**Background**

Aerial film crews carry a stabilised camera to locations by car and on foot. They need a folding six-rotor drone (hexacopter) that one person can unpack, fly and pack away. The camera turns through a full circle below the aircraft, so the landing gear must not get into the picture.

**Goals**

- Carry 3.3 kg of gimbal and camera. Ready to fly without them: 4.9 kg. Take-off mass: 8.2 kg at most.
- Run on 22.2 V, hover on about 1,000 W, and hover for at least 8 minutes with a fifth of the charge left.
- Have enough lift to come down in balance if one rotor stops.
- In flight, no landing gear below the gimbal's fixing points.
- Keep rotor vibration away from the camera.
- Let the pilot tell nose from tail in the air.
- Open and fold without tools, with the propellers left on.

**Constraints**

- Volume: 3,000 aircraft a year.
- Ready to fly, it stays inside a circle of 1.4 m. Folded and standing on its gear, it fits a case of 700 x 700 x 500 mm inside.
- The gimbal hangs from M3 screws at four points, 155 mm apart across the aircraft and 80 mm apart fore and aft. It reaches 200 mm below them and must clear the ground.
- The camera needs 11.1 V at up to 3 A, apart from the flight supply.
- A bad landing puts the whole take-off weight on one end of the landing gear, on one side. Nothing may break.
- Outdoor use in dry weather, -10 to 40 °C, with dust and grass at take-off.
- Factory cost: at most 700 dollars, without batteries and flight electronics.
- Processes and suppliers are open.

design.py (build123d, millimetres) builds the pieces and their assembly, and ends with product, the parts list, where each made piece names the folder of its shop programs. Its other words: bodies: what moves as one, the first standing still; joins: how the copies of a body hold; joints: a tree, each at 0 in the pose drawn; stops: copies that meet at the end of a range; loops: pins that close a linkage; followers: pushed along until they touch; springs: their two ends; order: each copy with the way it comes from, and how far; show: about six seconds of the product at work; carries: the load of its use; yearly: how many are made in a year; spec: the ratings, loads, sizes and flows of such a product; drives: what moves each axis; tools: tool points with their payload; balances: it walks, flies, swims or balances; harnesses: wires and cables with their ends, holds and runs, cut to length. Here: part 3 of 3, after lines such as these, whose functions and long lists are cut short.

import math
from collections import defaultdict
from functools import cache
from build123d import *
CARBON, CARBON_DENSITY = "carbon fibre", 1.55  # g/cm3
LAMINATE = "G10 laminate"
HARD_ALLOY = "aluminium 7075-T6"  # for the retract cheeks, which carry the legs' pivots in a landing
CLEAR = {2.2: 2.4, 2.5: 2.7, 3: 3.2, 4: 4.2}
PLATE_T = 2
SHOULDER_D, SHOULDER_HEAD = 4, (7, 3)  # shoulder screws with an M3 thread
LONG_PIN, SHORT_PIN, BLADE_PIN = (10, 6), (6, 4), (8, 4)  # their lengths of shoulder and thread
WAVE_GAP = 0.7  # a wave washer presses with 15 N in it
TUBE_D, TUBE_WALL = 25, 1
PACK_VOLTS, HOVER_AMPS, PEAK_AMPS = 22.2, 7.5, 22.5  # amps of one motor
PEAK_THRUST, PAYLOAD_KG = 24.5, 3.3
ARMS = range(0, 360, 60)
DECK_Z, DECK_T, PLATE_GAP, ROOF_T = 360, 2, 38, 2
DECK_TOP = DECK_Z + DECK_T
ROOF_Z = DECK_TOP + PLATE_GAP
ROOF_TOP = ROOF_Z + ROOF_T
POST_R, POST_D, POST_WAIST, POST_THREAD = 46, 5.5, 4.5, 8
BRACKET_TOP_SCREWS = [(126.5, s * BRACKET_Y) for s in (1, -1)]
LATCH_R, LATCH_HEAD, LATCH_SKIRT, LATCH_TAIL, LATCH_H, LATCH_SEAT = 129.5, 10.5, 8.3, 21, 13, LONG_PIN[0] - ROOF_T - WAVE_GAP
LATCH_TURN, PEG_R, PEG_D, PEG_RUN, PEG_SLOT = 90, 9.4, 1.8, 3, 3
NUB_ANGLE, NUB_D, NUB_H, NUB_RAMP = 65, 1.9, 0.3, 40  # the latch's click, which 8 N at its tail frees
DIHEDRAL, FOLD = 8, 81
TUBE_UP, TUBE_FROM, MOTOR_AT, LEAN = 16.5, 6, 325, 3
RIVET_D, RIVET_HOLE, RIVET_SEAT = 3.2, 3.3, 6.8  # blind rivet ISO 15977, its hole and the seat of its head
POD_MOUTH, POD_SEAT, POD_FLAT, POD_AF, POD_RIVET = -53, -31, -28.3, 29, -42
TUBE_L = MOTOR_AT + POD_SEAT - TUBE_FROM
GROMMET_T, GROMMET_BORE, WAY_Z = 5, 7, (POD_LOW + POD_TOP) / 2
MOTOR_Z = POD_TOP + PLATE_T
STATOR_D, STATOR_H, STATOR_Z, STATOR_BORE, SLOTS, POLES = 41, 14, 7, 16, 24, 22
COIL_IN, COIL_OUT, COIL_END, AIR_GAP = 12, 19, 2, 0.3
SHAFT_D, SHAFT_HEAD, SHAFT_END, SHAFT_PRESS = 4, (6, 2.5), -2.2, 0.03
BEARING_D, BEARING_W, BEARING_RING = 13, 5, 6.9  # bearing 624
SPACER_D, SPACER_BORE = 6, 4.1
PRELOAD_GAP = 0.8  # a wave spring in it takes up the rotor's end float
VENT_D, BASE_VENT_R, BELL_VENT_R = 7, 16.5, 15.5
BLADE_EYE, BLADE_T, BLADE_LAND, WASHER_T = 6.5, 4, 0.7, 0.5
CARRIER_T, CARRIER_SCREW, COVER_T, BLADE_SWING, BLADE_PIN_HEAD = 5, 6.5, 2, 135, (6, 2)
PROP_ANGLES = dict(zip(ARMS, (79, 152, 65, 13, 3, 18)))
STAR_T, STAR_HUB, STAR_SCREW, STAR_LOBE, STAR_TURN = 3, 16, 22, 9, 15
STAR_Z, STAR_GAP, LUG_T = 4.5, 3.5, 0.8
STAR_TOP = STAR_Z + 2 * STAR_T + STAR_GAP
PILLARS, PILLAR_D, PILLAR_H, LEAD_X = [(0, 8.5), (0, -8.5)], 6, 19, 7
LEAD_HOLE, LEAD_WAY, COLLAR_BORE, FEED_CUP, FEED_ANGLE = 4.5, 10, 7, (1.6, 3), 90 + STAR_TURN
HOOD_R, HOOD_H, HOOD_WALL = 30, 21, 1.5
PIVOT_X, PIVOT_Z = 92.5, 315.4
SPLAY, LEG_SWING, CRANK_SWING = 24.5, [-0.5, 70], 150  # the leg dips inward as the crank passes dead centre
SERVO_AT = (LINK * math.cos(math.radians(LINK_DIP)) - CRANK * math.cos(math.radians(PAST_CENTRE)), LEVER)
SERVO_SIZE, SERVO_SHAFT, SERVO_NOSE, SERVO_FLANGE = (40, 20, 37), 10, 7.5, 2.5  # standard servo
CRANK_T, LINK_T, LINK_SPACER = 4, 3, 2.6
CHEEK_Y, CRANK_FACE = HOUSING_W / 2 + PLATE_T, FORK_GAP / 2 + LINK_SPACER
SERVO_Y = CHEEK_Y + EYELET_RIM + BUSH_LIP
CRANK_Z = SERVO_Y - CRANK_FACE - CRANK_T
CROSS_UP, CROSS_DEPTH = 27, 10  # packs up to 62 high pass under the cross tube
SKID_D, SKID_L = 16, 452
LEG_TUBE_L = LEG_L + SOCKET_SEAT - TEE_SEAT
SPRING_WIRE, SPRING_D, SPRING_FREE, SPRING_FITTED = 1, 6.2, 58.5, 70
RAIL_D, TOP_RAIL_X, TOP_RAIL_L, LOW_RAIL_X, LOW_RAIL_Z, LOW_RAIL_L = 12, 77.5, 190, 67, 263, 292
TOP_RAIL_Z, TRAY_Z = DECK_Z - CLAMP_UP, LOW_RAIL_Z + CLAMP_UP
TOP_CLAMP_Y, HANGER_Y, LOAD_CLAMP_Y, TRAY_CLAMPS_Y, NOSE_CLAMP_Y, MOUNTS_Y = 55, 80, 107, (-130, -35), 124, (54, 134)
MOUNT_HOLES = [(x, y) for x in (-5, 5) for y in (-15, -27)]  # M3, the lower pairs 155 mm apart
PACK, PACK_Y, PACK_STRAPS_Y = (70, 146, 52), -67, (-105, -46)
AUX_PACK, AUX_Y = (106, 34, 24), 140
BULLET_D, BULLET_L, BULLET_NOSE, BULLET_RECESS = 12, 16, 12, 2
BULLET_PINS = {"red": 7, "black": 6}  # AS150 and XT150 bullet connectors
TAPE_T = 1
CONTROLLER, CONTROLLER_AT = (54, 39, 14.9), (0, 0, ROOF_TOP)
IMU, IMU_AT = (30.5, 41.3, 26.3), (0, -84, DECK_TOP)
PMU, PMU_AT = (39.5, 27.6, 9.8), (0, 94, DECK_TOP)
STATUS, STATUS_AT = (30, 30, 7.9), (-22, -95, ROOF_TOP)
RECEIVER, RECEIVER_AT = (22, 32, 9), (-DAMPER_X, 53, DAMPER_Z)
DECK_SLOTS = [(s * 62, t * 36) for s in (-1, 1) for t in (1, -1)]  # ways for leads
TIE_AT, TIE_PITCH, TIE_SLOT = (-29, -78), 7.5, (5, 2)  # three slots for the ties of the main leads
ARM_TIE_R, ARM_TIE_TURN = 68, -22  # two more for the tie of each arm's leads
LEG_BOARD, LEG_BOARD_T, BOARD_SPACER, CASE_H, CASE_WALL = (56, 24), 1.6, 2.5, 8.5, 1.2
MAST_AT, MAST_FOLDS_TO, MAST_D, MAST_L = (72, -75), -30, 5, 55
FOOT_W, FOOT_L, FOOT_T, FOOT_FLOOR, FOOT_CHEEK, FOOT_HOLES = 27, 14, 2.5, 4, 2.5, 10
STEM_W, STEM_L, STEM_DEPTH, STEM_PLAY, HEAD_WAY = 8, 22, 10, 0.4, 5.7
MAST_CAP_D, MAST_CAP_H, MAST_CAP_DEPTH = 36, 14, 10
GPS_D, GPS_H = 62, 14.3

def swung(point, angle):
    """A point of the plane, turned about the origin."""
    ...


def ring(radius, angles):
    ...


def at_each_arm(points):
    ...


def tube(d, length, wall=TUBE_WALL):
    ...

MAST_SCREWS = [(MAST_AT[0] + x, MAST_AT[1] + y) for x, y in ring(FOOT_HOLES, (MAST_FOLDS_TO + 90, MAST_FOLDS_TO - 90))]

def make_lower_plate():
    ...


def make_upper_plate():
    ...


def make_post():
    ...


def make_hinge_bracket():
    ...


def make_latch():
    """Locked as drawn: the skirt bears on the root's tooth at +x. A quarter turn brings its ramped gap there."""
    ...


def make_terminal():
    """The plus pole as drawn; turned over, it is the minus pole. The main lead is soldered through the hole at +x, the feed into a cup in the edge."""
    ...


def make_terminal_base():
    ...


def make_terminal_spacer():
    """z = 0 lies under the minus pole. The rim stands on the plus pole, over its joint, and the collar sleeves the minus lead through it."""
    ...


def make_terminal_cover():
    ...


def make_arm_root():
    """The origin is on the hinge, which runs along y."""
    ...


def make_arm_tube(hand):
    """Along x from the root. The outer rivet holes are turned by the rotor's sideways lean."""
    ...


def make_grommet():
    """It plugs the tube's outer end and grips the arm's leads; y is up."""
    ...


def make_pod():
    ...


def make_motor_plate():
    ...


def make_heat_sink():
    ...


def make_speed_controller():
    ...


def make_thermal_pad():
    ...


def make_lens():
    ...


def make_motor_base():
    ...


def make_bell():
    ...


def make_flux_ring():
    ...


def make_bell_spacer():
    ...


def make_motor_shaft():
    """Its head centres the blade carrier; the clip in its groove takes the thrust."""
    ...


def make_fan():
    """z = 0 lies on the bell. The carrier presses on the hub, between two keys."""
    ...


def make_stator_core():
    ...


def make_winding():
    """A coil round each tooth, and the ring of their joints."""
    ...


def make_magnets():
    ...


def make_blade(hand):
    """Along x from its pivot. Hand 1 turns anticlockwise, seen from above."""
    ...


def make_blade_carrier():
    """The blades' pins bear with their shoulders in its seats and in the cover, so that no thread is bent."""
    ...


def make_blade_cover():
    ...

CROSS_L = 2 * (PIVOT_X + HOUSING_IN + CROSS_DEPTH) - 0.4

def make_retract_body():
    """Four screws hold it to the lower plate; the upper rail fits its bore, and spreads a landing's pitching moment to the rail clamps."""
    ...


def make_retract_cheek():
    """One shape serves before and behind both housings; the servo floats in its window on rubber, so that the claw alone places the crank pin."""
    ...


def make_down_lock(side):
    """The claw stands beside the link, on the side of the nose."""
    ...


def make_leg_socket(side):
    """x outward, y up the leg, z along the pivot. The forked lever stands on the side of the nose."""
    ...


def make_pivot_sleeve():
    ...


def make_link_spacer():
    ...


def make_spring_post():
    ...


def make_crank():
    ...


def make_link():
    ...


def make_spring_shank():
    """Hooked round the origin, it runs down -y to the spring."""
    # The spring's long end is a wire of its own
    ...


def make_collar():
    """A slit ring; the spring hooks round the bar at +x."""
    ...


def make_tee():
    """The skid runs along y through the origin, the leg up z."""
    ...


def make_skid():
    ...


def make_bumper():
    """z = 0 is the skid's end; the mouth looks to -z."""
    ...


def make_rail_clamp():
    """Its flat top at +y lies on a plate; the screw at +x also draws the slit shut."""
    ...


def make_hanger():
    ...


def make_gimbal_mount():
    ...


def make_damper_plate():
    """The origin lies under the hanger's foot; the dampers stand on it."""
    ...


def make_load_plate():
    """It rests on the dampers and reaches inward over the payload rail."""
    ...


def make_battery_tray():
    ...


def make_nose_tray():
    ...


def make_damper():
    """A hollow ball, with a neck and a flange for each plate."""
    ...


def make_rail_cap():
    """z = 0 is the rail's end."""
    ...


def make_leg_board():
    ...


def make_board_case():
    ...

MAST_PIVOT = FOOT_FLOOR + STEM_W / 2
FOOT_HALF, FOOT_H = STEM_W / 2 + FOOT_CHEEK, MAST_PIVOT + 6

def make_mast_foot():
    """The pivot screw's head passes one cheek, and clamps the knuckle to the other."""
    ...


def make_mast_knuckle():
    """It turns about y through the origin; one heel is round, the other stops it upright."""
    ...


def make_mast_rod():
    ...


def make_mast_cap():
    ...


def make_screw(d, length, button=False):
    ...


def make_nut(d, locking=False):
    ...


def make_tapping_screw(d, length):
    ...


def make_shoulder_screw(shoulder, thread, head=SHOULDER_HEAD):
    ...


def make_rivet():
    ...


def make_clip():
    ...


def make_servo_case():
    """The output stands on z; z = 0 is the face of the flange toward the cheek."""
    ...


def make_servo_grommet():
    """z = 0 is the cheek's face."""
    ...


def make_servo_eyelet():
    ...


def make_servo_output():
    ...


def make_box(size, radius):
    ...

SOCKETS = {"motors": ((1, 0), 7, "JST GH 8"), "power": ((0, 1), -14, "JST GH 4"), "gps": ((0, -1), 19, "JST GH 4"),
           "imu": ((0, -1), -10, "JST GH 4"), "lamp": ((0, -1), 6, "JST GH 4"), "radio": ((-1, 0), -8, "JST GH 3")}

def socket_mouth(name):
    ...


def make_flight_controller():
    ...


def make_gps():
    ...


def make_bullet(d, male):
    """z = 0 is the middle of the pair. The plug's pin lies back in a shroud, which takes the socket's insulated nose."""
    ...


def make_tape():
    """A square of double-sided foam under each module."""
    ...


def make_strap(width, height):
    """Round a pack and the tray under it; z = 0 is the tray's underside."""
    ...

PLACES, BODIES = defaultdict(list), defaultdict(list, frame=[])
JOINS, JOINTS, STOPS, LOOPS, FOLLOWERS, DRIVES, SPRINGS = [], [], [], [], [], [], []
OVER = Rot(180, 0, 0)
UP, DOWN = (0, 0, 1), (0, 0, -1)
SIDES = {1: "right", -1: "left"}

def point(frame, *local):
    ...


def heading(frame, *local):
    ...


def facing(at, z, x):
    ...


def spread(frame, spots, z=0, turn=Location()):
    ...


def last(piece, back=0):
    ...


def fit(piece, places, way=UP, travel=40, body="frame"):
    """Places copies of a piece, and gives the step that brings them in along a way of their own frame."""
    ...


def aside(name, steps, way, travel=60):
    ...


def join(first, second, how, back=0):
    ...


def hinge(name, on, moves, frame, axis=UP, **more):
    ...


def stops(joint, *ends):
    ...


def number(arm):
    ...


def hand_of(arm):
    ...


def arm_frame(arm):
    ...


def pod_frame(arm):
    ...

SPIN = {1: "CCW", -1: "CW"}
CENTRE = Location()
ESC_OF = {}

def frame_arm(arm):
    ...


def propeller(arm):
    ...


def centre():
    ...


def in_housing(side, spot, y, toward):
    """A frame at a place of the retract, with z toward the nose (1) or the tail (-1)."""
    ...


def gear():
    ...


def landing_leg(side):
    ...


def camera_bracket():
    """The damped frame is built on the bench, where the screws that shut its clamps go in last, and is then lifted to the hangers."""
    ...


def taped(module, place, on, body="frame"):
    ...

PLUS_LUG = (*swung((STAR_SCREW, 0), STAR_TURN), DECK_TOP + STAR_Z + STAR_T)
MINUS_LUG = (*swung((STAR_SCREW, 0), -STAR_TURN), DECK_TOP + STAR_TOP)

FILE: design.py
def close_centre():
    order = [fit("Button screw M3x4", [Rot(0, 0, a) * Pos(*lug) * Pos(0, 0, LUG_T) for a in ARMS for lug in (PLUS_LUG, MINUS_LUG)]),
             fit("Terminal cover", Pos(0, 0, DECK_TOP)), fit("Tapping screw", spread(CENTRE, PILLARS, DECK_TOP + HOOD_H)),
             *taped("Inertial unit", Pos(*IMU_AT), "Lower plate-1"), *taped("Power module", Pos(*PMU_AT), "Lower plate-1"),
             *taped("Radio receiver", Pos(*RECEIVER_AT), "Damper plate-3")]
    order += aside("upper plate", [fit("Upper plate", Pos(0, 0, ROOF_Z)), fit("Mast foot", MAST * facing((0, 0, -MAST_PIVOT), (1, 0, 0), (0, 1, 0)), (0, 1, 0)),
                                   fit("Button screw M2.5x8", spread(CENTRE, MAST_SCREWS, ROOF_TOP + FOOT_T)), fit("Lock nut M2.5", spread(CENTRE, MAST_SCREWS, ROOF_Z, OVER)),
                                   fit("Mast knuckle", MAST, body="mast"), fit("Cap screw M3x16", MAST * Rot(90, 0, 0) * Pos(0, 0, STEM_W / 2)),
                                   fit("Lock nut M3", MAST * Rot(-90, 0, 0) * Pos(0, 0, FOOT_HALF))], UP)
    order.append(fit("Button screw M2.5x8", spread(CENTRE, at_each_arm([*BRACKET_TOP_SCREWS, (POST_R, 0)]), ROOF_TOP)))
    for arm in ARMS:
        name, place = f"latch {number(arm)}", Rot(0, 0, arm) * Pos(LATCH_R, 0, ROOF_TOP)
        order += [fit("Latch", place, body=name), fit("Wave washer", place * Pos(0, 0, LATCH_SEAT)),
                  fit("Shoulder screw 4x10", place * Pos(0, 0, LONG_PIN[0] - ROOF_T))]
        hinge(name, "frame", name, place, type="turn-slide", range={"turn": [0, LATCH_TURN], "slide": [0, NUB_H]}, holds_by=[last("Latch"), "Upper plate-1"])
        FOLLOWERS.append({"joint": f"{name}.slide", "between": [last("Latch"), "Upper plate-1"], "toward": -1})
        SPRINGS.append({"copy": last("Wave washer"), "from": [name, point(place, 0, 0, LATCH_SEAT)], "to": ["frame", point(place, 0, 0, LATCH_SEAT + WAVE_GAP)]})
        stops(f"{name}.turn", (0, last("Latch"), "Upper plate-1"), (LATCH_TURN, last("Latch"), "Upper plate-1"))
    return order + taped("Flight controller", Pos(*CONTROLLER_AT), "Upper plate-1") + taped("Status lamp", Pos(*STATUS_AT), "Upper plate-1") + mast()


MAST = Pos(*MAST_AT, ROOF_TOP + MAST_PIVOT) * Rot(0, 0, MAST_FOLDS_TO)
MAST_FROM = STEM_L - STEM_W / 2 - STEM_DEPTH
MAST_TOP = MAST * Pos(0, 0, MAST_FROM + MAST_L - MAST_CAP_DEPTH + MAST_CAP_H) * Rot(0, 0, 90 - MAST_FOLDS_TO)


def mast():
    steps = [fit("Mast rod", MAST * Pos(0, 0, MAST_FROM), body="mast"),
             fit("Mast cap", MAST_TOP * Pos(0, 0, -MAST_CAP_H), body="mast"), *taped("Satellite receiver", MAST_TOP, "Mast cap-1", "mast")]
    join("Mast rod", "Mast knuckle", "glue")
    join("Mast rod", "Mast cap", "glue")
    hinge("mast", "frame", "mast", MAST, (0, 1, 0), range=[0, 90], holds_by=["Mast foot-1", "Mast knuckle-1"])
    stops("mast", (0, "Mast knuckle-1", "Mast foot-1"), (90, "Mast knuckle-1", "Mast foot-1"))
    return steps


# Both of the pack's leads end in sockets; the pairs differ in size, so that it can't be plugged in crosswise
BULLETS = {"red": Pos(-30, -162, 360) * Rot(0, 12, 0), "black": Pos(-43, -168, 356) * Rot(0, 12, 0)}


def packs():
    top = TRAY_Z + PLATE_T
    order = [fit("Flight pack", Pos(0, PACK_Y, top), (0, -1, 0), 200), {**fit("Pack strap", [Pos(0, y, TRAY_Z) for y in PACK_STRAPS_Y]), "in_place": "tied"},
             fit("Payload pack", Pos(0, AUX_Y, top), (0, 1, 0)), {**fit("Nose strap", Pos(0, AUX_Y, TRAY_Z) * Rot(0, 0, 90)), "in_place": "tied"}]
    for strap, back, held in (("Pack strap", 0, ("Flight pack", "Battery tray")), ("Pack strap", 1, ("Flight pack", "Battery tray")), ("Nose strap", 0, ("Payload pack", "Nose tray"))):
        for piece in held:
            join(strap, piece, "tie", back)  # drawn tight and closed by hook and loop
    for colour, place in BULLETS.items():
        order += [fit(f"Bullet plug {colour}", place * OVER, travel=10), fit(f"Bullet socket {colour}", place, travel=15)]
        join(f"Bullet socket {colour}", f"Bullet plug {colour}", "press")  # a sprung pin that is pulled by hand
    return order


ORDER = [*centre(), *gear(), *(step for side in SIDES for step in landing_leg(side)), *camera_bracket(),
         *(step for arm in ARMS for step in frame_arm(arm)), *close_centre(), *(step for arm in ARMS for step in propeller(arm)), *packs()]

# ---------------------------------------------------------------- wiring

# Rails
#   VBAT          flight pack, 22.2 V: 45 A in hover, 135 A peak; bullet plugs and AWG8 to the two terminals. Unplugging them is the stop.
#                 A fuse or cut-off here would drop the aircraft: the power module reads the voltage, and the controller lands on a low pack.
#   VBAT_GIMBAL   lower plate, 7.5 A fuse, to the gimbal's outlet
#   VBAT_CONTROL  lower plate, 3 A fuse, to the power module, which gives +7V4 at 0.7 A to the flight control set
#   VBAT_LEGS     lower plate, 2 A fuse, to the leg board, which gives +6V at 3 A to the servos
#                 These three are MINI blade fuses, which break 1000 A at 32 V.
#   +11V1         payload pack, 3 A, to the payload's lead
# Drives and sensors
#   motors 1-6    a 40 A speed controller in each pod, by "Phases n"; it reads the rotor from the back EMF; supply and command by "Arm n"
#                 All controllers step A, B, C. Motors 2, 4 and 6 (CCW) are wired U-A, V-B, W-C; motors 1, 3 and 5 (CW) U-A, V-C, W-B.
#   leg servos    leg board, by "Right servo" and "Left servo"; each holds its own potentiometer; supply and command by "Legs"
#                 Their return, SERVO_GND, passes a shunt. After 4 s of overload the board lowers the legs, and cuts +6V if it lasts.
#   commands      flight controller to the lower plate, by "Commands"
#   inertial unit, satellite receiver, radio receiver and status lamp: flight controller, each by its own lead

def wire_end(on, by, at, out, frame=CENTRE, row=None, **more):
    return {"on": on, "by": by, "at": point(frame, *at), "out": heading(frame, *out), **({"row": heading(frame, *row)} if row else {}), **more}


def board_end(board, ref, **more):
    return {"board": board, "ref": ref, **more}


def controller_end(name):
    return wire_end("Flight controller-1", SOCKETS[name][2], (0, 0, 0), UP, Pos(*CONTROLLER_AT) * Pos(0, 0, TAPE_T) * socket_mouth(name).location, (1, 0, 0))


def module_end(piece, size, place, out, along=0):
    """A lead that leaves a side of a module, at half its height."""
    x, y = out
    return wire_end(f"{piece}-1", "lead", (x * size[0] / 2 - y * along, y * size[1] / 2 + x * along, TAPE_T + size[2] / 2), (x, y, 0), Pos(*place), (-y, x, 0))


def lead(name, after, first, second, way, wires=(), cable=None, holds=None, **dressing):
    """A harness of one run. Its way lists free lengths, points and holds; wires are (net, kind, amps), pin by pin."""
    via = ["a", *(list(step) if isinstance(step, tuple) else step for step in way), "b"]
    harness = {"name": name, "after": after, "ends": {"a": first, "b": second}, "holds": holds or {}, "runs": [{"via": via, **dressing}]}
    if cable:
        cores = [[net, str(pin), str(pin), colour, amps] for pin, (net, colour, amps) in enumerate(wires, 1)]
        return {**harness, "cables": [{"kind": cable[0], "d": cable[1], "from": "a", "to": "b", **({"cores": cores} if cores else {})}]}
    return {**harness, "wires": [[net, f"a.{pin}", f"b.{pin}", kind, amps] for pin, (net, kind, amps) in enumerate(wires, 1)]}


COILS = {"U": "black", "V": "yellow", "W": "blue"}
PHASE_ORDER = {"CCW": "ABC", "CW": "ACB"}  # the controller's outputs that U, V and W go to


def arm_wiring(arm):
    n, turn, root, pod = number(arm), Rot(0, 0, arm), arm_frame(arm), pod_frame(arm)
    deck, hinged = turn * Pos(0, 0, DECK_TOP), f"Cap screw M4x35-{n}"
    lug = lambda terminal, at: wire_end(terminal, "ring M3", at, (1, 0, 0), turn, UP, after=hinged)
    # The bow between the plates is the slack for folding
    way = [point(deck, 88, -12, 15), point(deck, 112, -2, 18), point(root, 10, 0, TUBE_UP), point(root, MOTOR_AT / 2, 0, TUBE_UP)]
    supply = {"name": f"Arm {n}", "after": ESC_OF[arm],
              "ends": {"plus": lug("Terminal-1", PLUS_LUG), "minus": lug("Terminal-2", MINUS_LUG), "command": board_end("Lower plate-1", f"J1{n}", after=hinged),
                       "esc": board_end(ESC_OF[arm], "J1", out=heading(pod, -0.87, 0, 0.5))},
              "holds": {"fork": {"tie": "Lower plate-1", "at": point(deck, ARM_TIE_R, 0, 4.2), "along": heading(deck, *swung((1, 0, 0), ARM_TIE_TURN)), "after": hinged},
                        "relief": {"by": f"Grommet-{n}", "at": point(pod, POD_SEAT - GROMMET_T / 2, 0, WAY_Z), "along": heading(pod, 1, 0, 0)}},
              "runs": [["plus", 39, point(deck, POST_R, 5.7, 7), "fork"], ["minus", 41, point(deck, POST_R, -5.7, 11), "fork"],
                       {"via": ["command", 34, "fork"], "cover": "twisted"}, {"via": ["fork", 387, *way, "relief"], "cover": "braid"}, ["relief", 18, "esc"]],
              "wires": [["VBAT", "plus.1", "esc.1", "AWG14 red silicone", PEAK_AMPS], ["GND", "minus.1", "esc.2", "AWG14 black silicone", PEAK_AMPS],
                        [f"PWM{n}>PWM", "command.1", "esc.3", "AWG26 white silicone", 0.01], ["GND", "command.2", "esc.4", "AWG26 black silicone", 0.01]]}
    winding = wire_end(f"Stator winding-{n}", "lead", (0, BASE_VENT_R, MOTOR_Z + STATOR_Z - COIL_END), DOWN, pod,
                       pins={str(k): point(pod, x, BASE_VENT_R + y, MOTOR_Z + STATOR_Z - COIL_END) for k, (x, y) in enumerate(ring(1.7, (240, 0, 120)), 1)})
    # The phases cross the pod, and their ends go into the board after the motor is set down
    phases = lead(f"Phases {n}", f"@motor {n}", winding, board_end(ESC_OF[arm], "J2", out=heading(pod, -0.8, 0, 0.6)), [42, point(pod, 2, 9, -2), point(pod, 11, 1, -2)])
    phases["wires"] = [[f"{coil}>PHASE_{phase}", f"a.{pin}", f"b.{'ABC'.index(phase) + 1}", f"AWG16 {colour} silicone", round(PEAK_AMPS * math.sqrt(2 / 3))]
                       for pin, ((coil, colour), phase) in enumerate(zip(COILS.items(), PHASE_ORDER[SPIN[hand_of(arm)]]), 1)]
    return [supply, phases]


POLE = {"plus": ("VBAT", "red", "Terminal-1"), "minus": ("GND", "black", "Terminal-2")}


def main_leads(pole, start, way, loop, outlet):
    """A pole runs from under its terminal back over the pack, and loops up behind the centre."""
    net, colour, terminal = POLE[pole]
    wire = [(net, f"AWG8 {colour} silicone", len(ARMS) * HOVER_AMPS)]
    halves = {1: f"Bullet socket {colour}-1", -1: f"Bullet plug {colour}-1"}
    ends = [wire_end(halves[-s], "bullet", (0, 0, s * BULLET_L), (0, 0, s), BULLETS[colour], drawn=halves[s], amps=150, mm2=10) for s in halves]
    lower, upper = sorted(ends, key=lambda end: end["at"][2])
    tie = {"tie": "Lower plate-1", "at": [TIE_AT[0] + math.copysign(TIE_PITCH / 2, start[0]), TIE_AT[1], DECK_Z - 3.2], "along": [0, -1, 0], "after": "@minus pole"}
    pack = wire_end("Flight pack-1", "lead", (outlet, PACK_Y - PACK[1] / 2, TRAY_Z + PACK[2] - 10), (0, -1, 0))
    return [lead(f"Main {pole}", terminal, wire_end(terminal, "solder", start, DOWN, Pos(0, 0, DECK_TOP)), lower, way, wire, holds={"tie": tie}),
            lead(f"Pack {pole}", "Flight pack-1", upper, pack, loop, wire)]


def feed(pole, angle, height, ref, length):
    """From a terminal's hub, out under the cover, to the lower plate."""
    net, colour, terminal = POLE[pole]
    hub = Rot(0, 0, angle) * Pos(0, 0, DECK_TOP + height)
    return lead(f"Feed {pole}", terminal, wire_end(terminal, "solder", (STAR_HUB, 0, 0), (1, 0, 0), hub), board_end("Lower plate-1", ref, out=[0, -0.7, 0.7], after="@minus pole"),
                [length, point(hub, HOOD_R, 0, 0)], [(net, f"AWG16 {colour} silicone", 10)])


def pack_wiring():
    return [*main_leads("plus", (LEAD_X, 0, STAR_Z), way=[105, (3, -22, 345), (-19, -50, 352), "tie", 110, (-29, -112, 345), (-35, -140, 330)],
                        loop=[138, (-10, -162, 390), (14, -165, 368), (20, -163, 330)], outlet=16),
            *main_leads("minus", (-LEAD_X, 0, STAR_TOP - STAR_T), way=[105, (-11, -22, 345), (-28, -50, 352), "tie", 115, (-40, -112, 343), (-48, -143, 324)],
                        loop=[180, (-24, -170, 394), (12, -170, 396), (35, -169, 356), (32, -162, 326)], outlet=26),
            feed("plus", FEED_ANGLE, STAR_Z + STAR_T / 2, "J1", 28), feed("minus", 180 - FEED_ANGLE, STAR_TOP - STAR_T / 2, "J2", 31),
            lead("Payload", "Payload pack-1", module_end("Payload pack", AUX_PACK, (0, AUX_Y, TRAY_Z), (1, 0)), {"by": "open", "at": [52, 172, 274], "out": [1, -0.3, 0.3]},
                 [52, (68, 156, 281)], [("+11V1", "AWG18 red silicone", 3), ("0V", "AWG18 black silicone", 3)])]


CAN_CABLE = ("4x0.08 screened flex CAN cable", 2.8)


def can_bus(amps):
    return [("+7V4", "red", amps), ("CAN_H", "yellow", 0.03), ("CAN_L", "green", 0.03), ("GND", "black", amps)]


def control_wiring():
    last_in = "Satellite receiver-1"
    pmu = lambda out, along: module_end("Power module", PMU, PMU_AT, out, along)
    radio = lambda out, along: module_end("Radio receiver", RECEIVER, RECEIVER_AT, out, along)
    commands = [*((f"PWM{number(arm)}", "AWG26 white silicone", 0.01) for arm in ARMS), ("GEAR", "AWG26 orange silicone", 0.01), ("GND", "AWG26 black silicone", 0.07)]
    aerials = [lead(f"Aerial {k}", "Radio receiver-1", radio((-1, 0), along), {"by": "open", "at": tip, "out": [0, -0.2, 1]}, way, cable=("coax", 1.1), dressed=True)
               for k, along, way, tip in ((1, -5, [73, (-114, 66, 260), (-113, 75, 240), (-113, 90, 231)], [-113, 94, 214]), (2, -14, [48, (-114, 80, 264), (-114, 88, 252)], [-113, 90, 236]))]
    return [lead("Commands", last_in, controller_end("motors"), board_end("Lower plate-1", "J6"), [33, "tie", 75, (78, 22, 402), (60, 31, 388)], commands,
                 holds={"tie": {"tie": "Upper plate-1", "at": [62, 6, ROOF_TOP + 2.1], "along": [1, 0.2, 0]}}),
            lead("Control supply", "Power module-1", pmu((0, -1), 14), board_end("Lower plate-1", "J4"), [85, (18, 66, 374), (20, 64, 396), (9, 67, 405)],
                 [("GND", "AWG18 black silicone", 0.3), ("VBAT_CONTROL", "AWG18 red silicone", 0.3)]),
            lead("Power module", last_in, pmu((1, 0), -6), controller_end("power"), [110, (33, 85, 384), (24, 72, 406), (15, 48, 411)], can_bus(0.7), CAN_CABLE),
            lead("Inertial unit", last_in, module_end("Inertial unit", IMU, IMU_AT, (-1, 0), -4), controller_end("imu"),
                 [100, (-30, -77, 388), (-24, -66, 406), (-12, -46, 411)], can_bus(0.15), CAN_CABLE),
            lead("Satellite receiver", last_in, wire_end(last_in, "lead", (GPS_D / 2 + 4, 0, TAPE_T + 4.5), (1, 0, 0), MAST_TOP), controller_end("gps"),
                 [145, (72, -25, 469), (72, -35, 449), (70, -58, 421), "tie", 44], can_bus(0.07), CAN_CABLE,
                 {"tie": {"tie": "Upper plate-1", "at": [37, -61, ROOF_TOP + 1.5], "along": [-0.8, 0.6, 0]}}),
            lead("Status lamp", last_in, module_end("Status lamp", STATUS, STATUS_AT, (1, 0)), controller_end("lamp"), [85, (9, -80, 408), (7, -45, 410)], can_bus(0.15), CAN_CABLE),
            lead("Radio", last_in, radio((0, -1), 5), controller_end("radio"),
                 [80, (-80, 28, 278), "tape", 130, (*DECK_SLOTS[0], DECK_Z), (-62, 36, 398), (-52, 20, 412)],
                 [("SBUS", "AWG26 white silicone", 0.01), ("+7V4", "AWG26 red silicone", 0.05), ("GND", "AWG26 black silicone", 0.05)],
                 holds={"tape": {"by": "tape", "on": "Retract cheek-4", "at": [-67, CHEEK_Y + 1.3, 332], "along": list(UP)}}, cover="twisted"),
            *aerials]


def leg_wiring():
    tie = {"tie": "Cross tube-1", "at": [16, RAIL_D / 2 + 2, PIVOT_Z + CROSS_UP], "along": [-1, 0, 0]}
    tape = {"by": "tape", "on": "Lower plate-1", "at": [-34, 0, DECK_Z - 2], "along": [0, 1, 0]}
    leads = [lead("Legs", "@retracts", board_end("Lower plate-1", "J5"), board_end("Leg board-1", "J1"), [80, (-52, 32, 334), (-78, 44, 326)],
                  [("VBAT_LEGS", "AWG24 red silicone", 1), ("GND", "AWG24 black silicone", 1), ("GEAR", "AWG24 white silicone", 0.01)], cover="twisted")]
    for side, ref, hold, length, onward in ((1, "J2", tie, 175, [(48, -14, 349), (40, 0, 352), "hold", 145, (-45, 40, 334), (-88, 54, 330)]),
                                            (-1, "J3", tape, 155, ["hold", 145, (-36, 34, 346), (-62, 56, 330), (-98, 60, 326)])):
        case = wire_end(f"Servo case-{list(SIDES).index(side) + 1}", "lead", (SERVO_SIZE[0] / 2 - SERVO_SHAFT, 0, SERVO_NOSE - SERVO_SIZE[2] + 4), (1, 0, 0),
                        in_housing(side, SERVO_AT, -SERVO_Y, 1), (0, 1, 0))
        behind = [(side * x, y, z) for x, y, z in ((135, -50, 336), (118, -55, 344), (96, -52, 340), (62, -38, 337))]
        leads.append(lead(f"{SIDES[side].title()} servo", "@retracts", case, board_end("Leg board-1", ref, keyed="marked R and L"), [length, *behind, *onward],
                          [(f"SERVO_{SIDES[side].upper()}", "AWG22 orange silicone", 0.01), ("+6V", "AWG22 red silicone", 1.5), ("SERVO_GND", "AWG22 brown silicone", 1.5)],
                          holds={"hold": hold}, cover="twisted"))
    return leads


HARNESSES = [*(harness for arm in ARMS for harness in arm_wiring(arm)), *pack_wiring(), *control_wiring(), *leg_wiring()]

# ---------------------------------------------------------------- the product

ALLOY, CAST_ALLOY, NYLON, INSULATOR = "aluminium 6061-T6", "aluminium A380", "PA6-GF30", "PA6-GF30 V0"
BLACK, RED, WEAVE, ANODISED, RUBBER = "black plastic", "#c8242b plastic", "#1d1f24 plastic", "black anodised", "black rubber"
MOTOR = "wound stator of the 4114 brushless motor, 24 slots, 400 rpm/V, 22.2 V 500 W"
SERVO = "standard servo, steel gears, 6 V, 2.3 N m"


def made(folder, material, finish):
    return {"folder": folder, "material": material, "finish": finish}


def bought(name, finish, grams, **more):
    return {"bought": name, "finish": finish, "grams": grams, **more}


def carbon_tube(d, length, drilled=None):
    """Its supplier grinds it to size, cuts it to length, drills any cross holes and seals the cut edges."""
    name = f"carbon fibre tube {d} x {d - 2 * TUBE_WALL}, 3K twill, outside h9, {length:g} long" + (f", {drilled}" if drilled else "")
    return bought(name, WEAVE, round(math.pi * (d - TUBE_WALL) * TUBE_WALL * length * CARBON_DENSITY / 1000, 1), material=CARBON)


def shoulder_screw(shoulder, thread, grams=2):
    return bought(f"shoulder screw {SHOULDER_D} x {shoulder}, M3 x {thread}, class 12.9", "steel", grams,
                  threads=[{"male": True, "d": 3, "pitch": 0.5, "from": [0, 0, -shoulder], "to": [0, 0, -shoulder - thread]}])


def spun(turns):
    """Every rotor after so many turns of its own hand, with its carrier across the arm."""
    return {f"rotor {number(a)}": 90 - PROP_ANGLES[a] + hand_of(a) * 360 * turns for a in ARMS}


def each(joint, value):
    return {joint.format(number(a)): value for a in ARMS}


def cranks(angle):
    return {f"{side} crank": angle for side in SIDES.values()}


if __name__ == "__main__":
    assembly = Compound(children=[
        *[place * make_lower_plate() for place in PLACES["Lower plate"]],  # Lower plate
        *[place * make_upper_plate() for place in PLACES["Upper plate"]],  # Upper plate
        *[place * make_post() for place in PLACES["Post"]],  # Post
        *[place * make_hinge_bracket() for place in PLACES["Hinge bracket"]],  # Hinge bracket
        *[place * make_latch() for place in PLACES["Latch"]],  # Latch
        *[place * make_terminal() for place in PLACES["Terminal"]],  # Terminal
        *[place * make_terminal_base() for place in PLACES["Terminal base"]],  # Terminal base
        *[place * make_terminal_spacer() for place in PLACES["Terminal spacer"]],  # Terminal spacer
        *[place * make_terminal_cover() for place in PLACES["Terminal cover"]],  # Terminal cover
        *[place * make_arm_root() for place in PLACES["Arm root black"]],  # Arm root black
        *[place * make_arm_root() for place in PLACES["Arm root red"]],  # Arm root red
        *[place * make_arm_tube(-1) for place in PLACES["Arm tube CW"]],  # Arm tube CW
        *[place * make_arm_tube(1) for place in PLACES["Arm tube CCW"]],  # Arm tube CCW
        *[place * make_grommet() for place in PLACES["Grommet"]],  # Grommet
        *[place * make_pod() for place in PLACES["Pod black"]],  # Pod black
        *[place * make_pod() for place in PLACES["Pod red"]],  # Pod red
        *[place * make_motor_plate() for place in PLACES["Motor plate"]],  # Motor plate
        *[place * make_heat_sink() for place in PLACES["Heat sink"]],  # Heat sink
        *[place * make_speed_controller() for place in PLACES["Speed controller green"]],  # Speed controller green
        *[place * make_speed_controller() for place in PLACES["Speed controller red"]],  # Speed controller red
        *[place * make_thermal_pad() for place in PLACES["Thermal pad"]],  # Thermal pad
        *[place * make_lens() for place in PLACES["Lens green"]],  # Lens green
        *[place * make_lens() for place in PLACES["Lens red"]],  # Lens red
        *[place * make_motor_base() for place in PLACES["Motor base"]],  # Motor base
        *[place * make_bell() for place in PLACES["Bell"]],  # Bell
        *[place * make_flux_ring() for place in PLACES["Flux ring"]],  # Flux ring
        *[place * make_motor_shaft() for place in PLACES["Motor shaft"]],  # Motor shaft
        *[place * make_bell_spacer() for place in PLACES["Bell spacer"]],  # Bell spacer
        *[place * make_fan() for place in PLACES["Motor fan"]],  # Motor fan
        *[place * make_blade(-1) for place in PLACES["Blade CW"]],  # Blade CW
        *[place * make_blade(1) for place in PLACES["Blade CCW"]],  # Blade CCW
        *[place * make_blade_carrier() for place in PLACES["Blade carrier"]],  # Blade carrier
        *[place * make_blade_cover() for place in PLACES["Blade cover black"]],  # Blade cover black
        *[place * make_blade_cover() for place in PLACES["Blade cover red"]],  # Blade cover red
        *[place * make_retract_body() for place in PLACES["Retract body"]],  # Retract body

        *[place * make_retract_cheek() for place in PLACES["Retract cheek"]],  # Retract cheek
        *[place * tube(RAIL_D, CROSS_L) for place in PLACES["Cross tube"]],  # Cross tube
        *[place * make_leg_socket(1) for place in PLACES["Leg socket right"]],  # Leg socket right
        *[place * make_leg_socket(-1) for place in PLACES["Leg socket left"]],  # Leg socket left
        *[place * make_pivot_sleeve() for place in PLACES["Pivot sleeve"]],  # Pivot sleeve
        *[place * make_link_spacer() for place in PLACES["Link spacer"]],  # Link spacer
        *[place * make_down_lock(1) for place in PLACES["Down lock right"]],  # Down lock right
        *[place * make_down_lock(-1) for place in PLACES["Down lock left"]],  # Down lock left
        *[place * make_spring_post() for place in PLACES["Spring post"]],  # Spring post
        *[place * make_crank() for place in PLACES["Crank"]],  # Crank
        *[place * make_link() for place in PLACES["Link"]],  # Link
        *[place * tube(SPRING_D, SPRING_FITTED, SPRING_WIRE) for place in PLACES["Leg spring"]],  # Leg spring
        *[place * make_spring_shank() for place in PLACES["Spring shank"]],  # Spring shank
        *[place * make_collar() for place in PLACES["Spring collar"]],  # Spring collar
        *[place * tube(TUBE_D, LEG_TUBE_L) for place in PLACES["Leg tube"]],  # Leg tube
        *[place * make_tee() for place in PLACES["T fitting"]],  # T fitting
        *[place * make_skid() for place in PLACES["Skid"]],  # Skid
        *[place * make_bumper() for place in PLACES["Skid bumper"]],  # Skid bumper
        *[place * tube(RAIL_D, TOP_RAIL_L) for place in PLACES["Upper rail"]],  # Upper rail
        *[place * tube(RAIL_D, LOW_RAIL_L) for place in PLACES["Payload rail"]],  # Payload rail
        *[place * make_rail_clamp() for place in PLACES["Rail clamp"]],  # Rail clamp
        *[place * make_rail_cap() for place in PLACES["Rail cap"]],  # Rail cap
        *[place * make_hanger() for place in PLACES["Hanger"]],  # Hanger
        *[place * make_gimbal_mount() for place in PLACES["Gimbal mount"]],  # Gimbal mount
        *[place * make_damper_plate() for place in PLACES["Damper plate"]],  # Damper plate
        *[place * make_load_plate() for place in PLACES["Load plate"]],  # Load plate
        *[place * make_damper() for place in PLACES["Damper"]],  # Damper
        *[place * make_battery_tray() for place in PLACES["Battery tray"]],  # Battery tray
        *[place * make_nose_tray() for place in PLACES["Nose tray"]],  # Nose tray
        *[place * make_leg_board() for place in PLACES["Leg board"]],  # Leg board
        *[place * make_board_case() for place in PLACES["Board case"]],  # Board case
        *[place * make_mast_foot() for place in PLACES["Mast foot"]],  # Mast foot
        *[place * make_mast_knuckle() for place in PLACES["Mast knuckle"]],  # Mast knuckle
        *[place * make_mast_rod() for place in PLACES["Mast rod"]],  # Mast rod
        *[place * make_mast_cap() for place in PLACES["Mast cap"]],  # Mast cap
        *[place * make_stator_core() for place in PLACES["Stator core"]],  # Stator core
        *[place * make_winding() for place in PLACES["Stator winding"]],  # Stator winding
        *[place * make_magnets() for place in PLACES["Rotor magnets"]],  # Rotor magnets
        *[place * tube(BEARING_D, BEARING_W, (BEARING_D - BEARING_RING) / 2 - 0.3) for place in PLACES["Bearing outer"]],  # Bearing outer
        *[place * tube(BEARING_RING, BEARING_W, (BEARING_RING - SHAFT_D) / 2) for place in PLACES["Bearing inner"]],  # Bearing inner
        *[place * make_clip() for place in PLACES["Shaft clip"]],  # Shaft clip
        *[place * tube(SPACER_D, PRELOAD_GAP, (SPACER_D - SPACER_BORE) / 2) for place in PLACES["Preload spring"]],  # Preload spring
        *[place * make_servo_case() for place in PLACES["Servo case"]],  # Servo case
        *[place * make_servo_output() for place in PLACES["Servo output"]],  # Servo output
        *[place * make_servo_grommet() for place in PLACES["Servo grommet"]],  # Servo grommet
        *[place * make_servo_eyelet() for place in PLACES["Servo eyelet"]],  # Servo eyelet
        *[place * make_flight_controller() for place in PLACES["Flight controller"]],  # Flight controller
        *[place * make_box(IMU, 2) for place in PLACES["Inertial unit"]],  # Inertial unit
        *[place * make_box(PMU, 2) for place in PLACES["Power module"]],  # Power module
        *[place * make_box(STATUS, 2) for place in PLACES["Status lamp"]],  # Status lamp
        *[place * make_gps() for place in PLACES["Satellite receiver"]],  # Satellite receiver
        *[place * make_box(RECEIVER, 1) for place in PLACES["Radio receiver"]],  # Radio receiver
        *[place * make_tape() for place in PLACES["Foam tape"]],  # Foam tape
        *[place * make_box(PACK, 3) for place in PLACES["Flight pack"]],  # Flight pack
        *[place * make_box(AUX_PACK, 2) for place in PLACES["Payload pack"]],  # Payload pack
        *[place * make_strap(PACK[0], PACK[2]) for place in PLACES["Pack strap"]],  # Pack strap
        *[place * make_strap(AUX_PACK[1], AUX_PACK[2]) for place in PLACES["Nose strap"]],  # Nose strap
        *[place * make_bullet(BULLET_PINS["red"], True) for place in PLACES["Bullet plug red"]],  # Bullet plug red
        *[place * make_bullet(BULLET_PINS["red"], False) for place in PLACES["Bullet socket red"]],  # Bullet socket red
        *[place * make_bullet(BULLET_PINS["black"], True) for place in PLACES["Bullet plug black"]],  # Bullet plug black
        *[place * make_bullet(BULLET_PINS["black"], False) for place in PLACES["Bullet socket black"]],  # Bullet socket black
        *[place * make_rivet() for place in PLACES["Blind rivet"]],  # Blind rivet
        *[place * make_shoulder_screw(*LONG_PIN) for place in PLACES["Shoulder screw 4x10"]],  # Shoulder screw 4x10
        *[place * make_shoulder_screw(*BLADE_PIN, BLADE_PIN_HEAD) for place in PLACES["Shoulder screw 4x8"]],  # Shoulder screw 4x8
        *[place * make_shoulder_screw(*SHORT_PIN) for place in PLACES["Shoulder screw 4x6"]],  # Shoulder screw 4x6
        *[place * tube(5, BOARD_SPACER, 1.15) for place in PLACES["Board spacer"]],  # Board spacer
        *[place * tube(10, WASHER_T, 2.9) for place in PLACES["Blade washer"]],  # Blade washer
        *[place * tube(9, WAVE_GAP, 2.35) for place in PLACES["Wave washer"]],  # Wave washer
        *[place * tube(6, WASHER_T, 1.65) for place in PLACES["Washer M2.5"]],  # Washer M2.5
        *[place * tube(7, WASHER_T, 1.9) for place in PLACES["Washer M3"]],  # Washer M3
        *[place * make_nut(2.5) for place in PLACES["Nut M2.5"]],  # Nut M2.5
        *[place * make_nut(2.5, True) for place in PLACES["Lock nut M2.5"]],  # Lock nut M2.5
        *[place * make_nut(3, True) for place in PLACES["Lock nut M3"]],  # Lock nut M3
        *[place * make_nut(4, True) for place in PLACES["Lock nut M4"]],  # Lock nut M4
        *[place * make_tapping_screw(2.9, 9.5) for place in PLACES["Tapping screw"]],  # Tapping screw
        *[place * make_tapping_screw(2.2, 6.5) for place in PLACES["Board screw"]],  # Board screw
        *[place * make_screw(2.5, 10) for place in PLACES["Cap screw M2.5x10"]],  # Cap screw M2.5x10
        *[place * make_screw(2.5, 16) for place in PLACES["Cap screw M2.5x16"]],  # Cap screw M2.5x16
        *[place * make_screw(2.5, 18) for place in PLACES["Cap screw M2.5x18"]],  # Cap screw M2.5x18
        *[place * make_screw(3, 10) for place in PLACES["Cap screw M3x10"]],  # Cap screw M3x10
        *[place * make_screw(3, 16) for place in PLACES["Cap screw M3x16"]],  # Cap screw M3x16
        *[place * make_screw(4, 35) for place in PLACES["Cap screw M4x35"]],  # Cap screw M4x35
        *[place * make_screw(4, 40) for place in PLACES["Cap screw M4x40"]],  # Cap screw M4x40
        *[place * make_screw(2.5, 8, True) for place in PLACES["Button screw M2.5x8"]],  # Button screw M2.5x8
        *[place * make_screw(2.5, 12, True) for place in PLACES["Button screw M2.5x12"]],  # Button screw M2.5x12
        *[place * make_screw(2.5, 16, True) for place in PLACES["Button screw M2.5x16"]],  # Button screw M2.5x16
        *[place * make_screw(2.5, 30, True) for place in PLACES["Button screw M2.5x30"]],  # Button screw M2.5x30
        *[place * make_screw(3, 4, True) for place in PLACES["Button screw M3x4"]],  # Button screw M3x4
        *[place * make_screw(3, 6, True) for place in PLACES["Button screw M3x6"]],  # Button screw M3x6
        *[place * make_screw(3, 8, True) for place in PLACES["Button screw M3x8"]],  # Button screw M3x8
        *[place * make_screw(3, 10, True) for place in PLACES["Button screw M3x10"]],  # Button screw M3x10
    ])

product = {
    "name": "Folding hexacopter 900",
    "yearly": 3000,
    "pieces": {
        "Lower plate": made("lower_plate", "FR4", BLACK),
        "Upper plate": made("upper_plate", LAMINATE, WEAVE),
        "Post": made("post", ALLOY, ANODISED),
        "Hinge bracket": made("hinge_bracket", ALLOY, ANODISED),
        "Latch": made("latch", NYLON, RED),
        "Terminal": made("terminal", "brass C260", "gold"),
        "Terminal base": made("terminal_base", INSULATOR, BLACK),
        "Terminal spacer": made("terminal_spacer", INSULATOR, BLACK),
        "Terminal cover": made("terminal_cover", INSULATOR, BLACK),
        "Arm root black": made("arm_root", NYLON, BLACK),
        "Arm root red": made("arm_root", NYLON, RED),
        "Arm tube CW": carbon_tube(TUBE_D, TUBE_L, f"cross holes {RIVET_HOLE} at 0 and {90 - LEAN} degrees"),
        "Arm tube CCW": carbon_tube(TUBE_D, TUBE_L, f"cross holes {RIVET_HOLE} at 0 and {90 + LEAN} degrees"),
        "Grommet": made("grommet", "silicone", RUBBER),
        "Pod black": made("pod", NYLON, BLACK),
        "Pod red": made("pod", NYLON, RED),
        "Motor plate": made("motor_plate", LAMINATE, WEAVE),
        "Heat sink": made("heat_sink", CAST_ALLOY, "black paint"),
        "Speed controller green": made("speed_controller_green", "FR4", BLACK),
        "Speed controller red": made("speed_controller_red", "FR4", BLACK),
        "Thermal pad": made("thermal_pad", "silicone", "grey rubber"),
        "Lens green": made("lens", "PC", "#35e06a plastic"),
        "Lens red": made("lens", "PC", "#ff3b30 plastic"),
        "Motor base": made("motor_base", ALLOY, ANODISED),
        "Bell": made("bell", ALLOY, ANODISED),
        "Flux ring": made("flux_ring", "steel C45", "#3a4252 nickel"),
        "Motor shaft": made("motor_shaft", "bolt steel 23MnB4", "steel"),
        "Bell spacer": made("bell_spacer", "brass C360", "brass"),
        "Motor fan": made("motor_fan", NYLON, BLACK),
        "Blade CW": made("blade_cw", NYLON, "dark grey plastic"),
        "Blade CCW": made("blade_ccw", NYLON, "dark grey plastic"),
        "Blade carrier": made("blade_carrier", ALLOY, ANODISED),
        "Blade cover black": made("blade_cover", ALLOY, ANODISED),
        "Blade cover red": made("blade_cover", ALLOY, "red anodised"),
        "Retract body": made("retract_body", ALLOY, ANODISED),
        "Retract cheek": made("retract_cheek", HARD_ALLOY, ANODISED),
        "Cross tube": carbon_tube(RAIL_D, CROSS_L),
        "Leg socket right": made("leg_socket_right", ALLOY, ANODISED),
        "Leg socket left": made("leg_socket_left", ALLOY, ANODISED),
        "Pivot sleeve": made("pivot_sleeve", "brass C360", "brass"),
        "Link spacer": made("link_spacer", "brass C360", "brass"),
        "Down lock right": made("down_lock_right", ALLOY, ANODISED),
        "Down lock left": made("down_lock_left", ALLOY, ANODISED),
        "Spring post": made("spring_post", ALLOY, ANODISED),
        "Crank": made("crank", ALLOY, ANODISED),
        "Link": made("link", ALLOY, ANODISED),
        "Leg spring": made("leg_spring", "stainless steel 304", "stainless steel"),
        "Spring shank": made("spring_shank", "stainless spring steel 301", "stainless steel"),
        "Spring collar": made("spring_collar", NYLON, BLACK),
        "Leg tube": carbon_tube(TUBE_D, LEG_TUBE_L),
        "T fitting": made("t_fitting", ALLOY, ANODISED),
        "Skid": carbon_tube(SKID_D, SKID_L, f"cross hole {CLEAR[2.5]}"),
        "Skid bumper": made("skid_bumper", "silicone", RUBBER),
        "Upper rail": carbon_tube(RAIL_D, TOP_RAIL_L),
        "Payload rail": carbon_tube(RAIL_D, LOW_RAIL_L),
        "Rail clamp": made("rail_clamp", ALLOY, ANODISED),
        "Rail cap": made("rail_cap", "silicone", RUBBER),
        "Hanger": made("hanger", CAST_ALLOY, "black paint"),
        "Gimbal mount": made("gimbal_mount", ALLOY, ANODISED),
        "Damper plate": made("damper_plate", LAMINATE, WEAVE),
        "Load plate": made("load_plate", LAMINATE, WEAVE),
        "Damper": made("damper", "silicone", RUBBER),
        "Battery tray": made("battery_tray", LAMINATE, WEAVE),
        "Nose tray": made("nose_tray", LAMINATE, WEAVE),
        "Leg board": made("leg_board", "FR4", BLACK),
        "Board case": made("board_case", "ASA", BLACK),
        "Mast foot": made("mast_foot", ALLOY, ANODISED),
        "Mast knuckle": made("mast_knuckle", ALLOY, "aluminium"),
        "Mast rod": made("mast_rod", ALLOY, "aluminium"),
        "Mast cap": made("mast_cap", ALLOY, "aluminium"),
        "Stator core": bought(MOTOR, "steel", 58),
        "Stator winding": bought(MOTOR, "copper", 26),
        "Rotor magnets": bought("rotor magnet set of the 4114 brushless motor, 22 poles N45SH", "nickel", 14),
        "Bearing outer": {"bought": "BEARING 624"},
        "Bearing inner": {"bought": "BEARING 624"},
        "Shaft clip": {"bought": "DIN6799 3.2"},
        "Preload spring": bought("crest-to-crest wave washer 6 x 4.1, free height 1.5, 15 N a mm", "steel", 0.05, material="spring steel", flexible=True),
        "Servo grommet": bought("rubber grommet of a standard servo, for a 4.4 lug", RUBBER, 0.1, material="rubber"),
        "Servo eyelet": bought("brass eyelet of a standard servo, 3.2 x 4.6", "brass", 0.15),
        "Servo case": bought(SERVO, "#7d838c paint", 58),
        "Servo output": bought(SERVO, "steel", 4, threads=[{"male": False, "d": 3, "pitch": 0.5, "from": [0, 0, CRANK_Z + CRANK_T - 0.2], "to": [0, 0, CRANK_Z - 5]}]),
        "Flight controller": bought("flight controller, 8 PWM outputs, CAN, 7.4 V 2 W", "dark grey plastic", 62),
        "Inertial unit": bought("inertial unit with CAN lead, 7.4 V 1 W", "#8996ad paint", 68),
        "Power module": bought("power module with leads, 25 V in, 7.4 V 5 W out", "dark grey plastic", 30),
        "Status lamp": bought("status lamp module with lead, 7.4 V 1 W", "dark grey plastic", 16),
        "Satellite receiver": bought("satellite receiver and compass with CAN lead, 7.4 V 0.5 W", BLACK, 48),
        "Radio receiver": bought("2.4 GHz S.Bus radio receiver with two aerials, 7.4 V 0.4 W", BLACK, 11),
        "Foam tape": bought("double-sided foam pad 20 x 20 x 1", RUBBER, 0.2, material="foam"),
        "Flight pack": bought("high-capacity LiPo battery pack 6S 22.2 V 10 Ah 15C", "#1f5fd0 plastic", 1200),
        "Payload pack": bought("LiPo battery pack 3S 11.1 V 2.2 Ah", "#2f6b2a plastic", 180),
        "Pack strap": bought("hook-and-loop strap 18 x 300", "#2c3358 fabric", 5, material="fabric"),
        "Nose strap": bought("hook-and-loop strap 18 x 160", "black fabric", 3, material="fabric"),
        **{f"Bullet {half} {colour}": bought(f"{BULLET_PINS[colour]} mm shrouded {kind} bullet {half}, 150 A", finish, 6)
           for half in ("plug", "socket") for colour, kind, finish in (("red", "anti-spark", "#7a2226 plastic"), ("black", "plain", "#23263a plastic"))},
        "Blind rivet": bought("aluminium blind rivet 3.2 x 6, ISO 15977", "aluminium", 0.2),
        "Shoulder screw 4x10": shoulder_screw(*LONG_PIN),
        "Shoulder screw 4x8": shoulder_screw(*BLADE_PIN, grams=1.4),
        "Shoulder screw 4x6": shoulder_screw(*SHORT_PIN),
        "Board spacer": bought("nylon spacer 5 x 2.7 x 2.5", "white plastic", 0.05, material="PA6"),
        "Blade washer": bought("nylon washer 10 x 4.2 x 0.5", "white plastic", 0.04, material="PA6"),
        "Wave washer": bought("light wave washer 9 x 4.3 x 0.15, free height 1.2, 30 N a mm", "steel", 0.1, material="spring steel", flexible=True),
        "Washer M2.5": {"bought": "ISO7089 M2.5"},
        "Washer M3": {"bought": "ISO7089 M3"},
        "Nut M2.5": {"bought": "ISO4032 M2.5"},
        "Lock nut M2.5": {"bought": "ISO10511 M2.5"},
        "Lock nut M3": {"bought": "ISO10511 M3"},
        "Lock nut M4": {"bought": "ISO10511 M4"},
        "Tapping screw": {"bought": "TAPPING 2.9x9.5"},
        "Board screw": {"bought": "TAPPING 2.2x6.5"},
        **{name: {"bought": name.replace(head, standard), "finish": "blackened steel"}
           for head, standard in (("Cap screw", "ISO4762"), ("Button screw", "ISO7380")) for name in PLACES if name.startswith(head)},
    },
    "bodies": BODIES,
    "joins": JOINS,
    "joints": JOINTS,
    "stops": STOPS,
    "loops": LOOPS,
    "followers": FOLLOWERS,
    "springs": SPRINGS,
    "drives": DRIVES,
    "harnesses": HARNESSES,
    "order": ORDER,
    "balances": True,
    # The gimbal hangs midway between the four mounts
    "tools": [{"on": "Gimbal mount-1", "at": [0, sum(MOUNTS_Y) / 2, point(PLACES["Gimbal mount"][0], 0, MOUNT_HOLES[1][1], 0)[2]], "payload_kg": PAYLOAD_KG}],
    "carries": [{"on": [last("Gimbal mount", back) for back in range(len(PLACES["Gimbal mount"]))], "newtons": round(9.81 * PAYLOAD_KG)}],
    "show": [{"move": spun(3), "light": True, "seconds": 0.8, "steady": True},
             {"move": {**spun(9), **cranks(CRANK_SWING)}, "seconds": 1.5, "steady": True},
             {"move": {**spun(15), **cranks(0)}, "seconds": 1.5, "steady": True},
             {"move": {**each("blade {}a", 90), **each("blade {}b", -90), **each("latch {}.turn", LATCH_TURN)}, "seconds": 1},
             {"move": {**each("fold {}", FOLD), "mast": 90}, "seconds": 1.5}],
    "spec": {"grams": 4900, "volts": PACK_VOLTS, "watts": 1000,
             "loads": [{"on": "Motor plate-1", "newtons": PEAK_THRUST, "way": heading(pod_frame(0), *UP)}]},
}
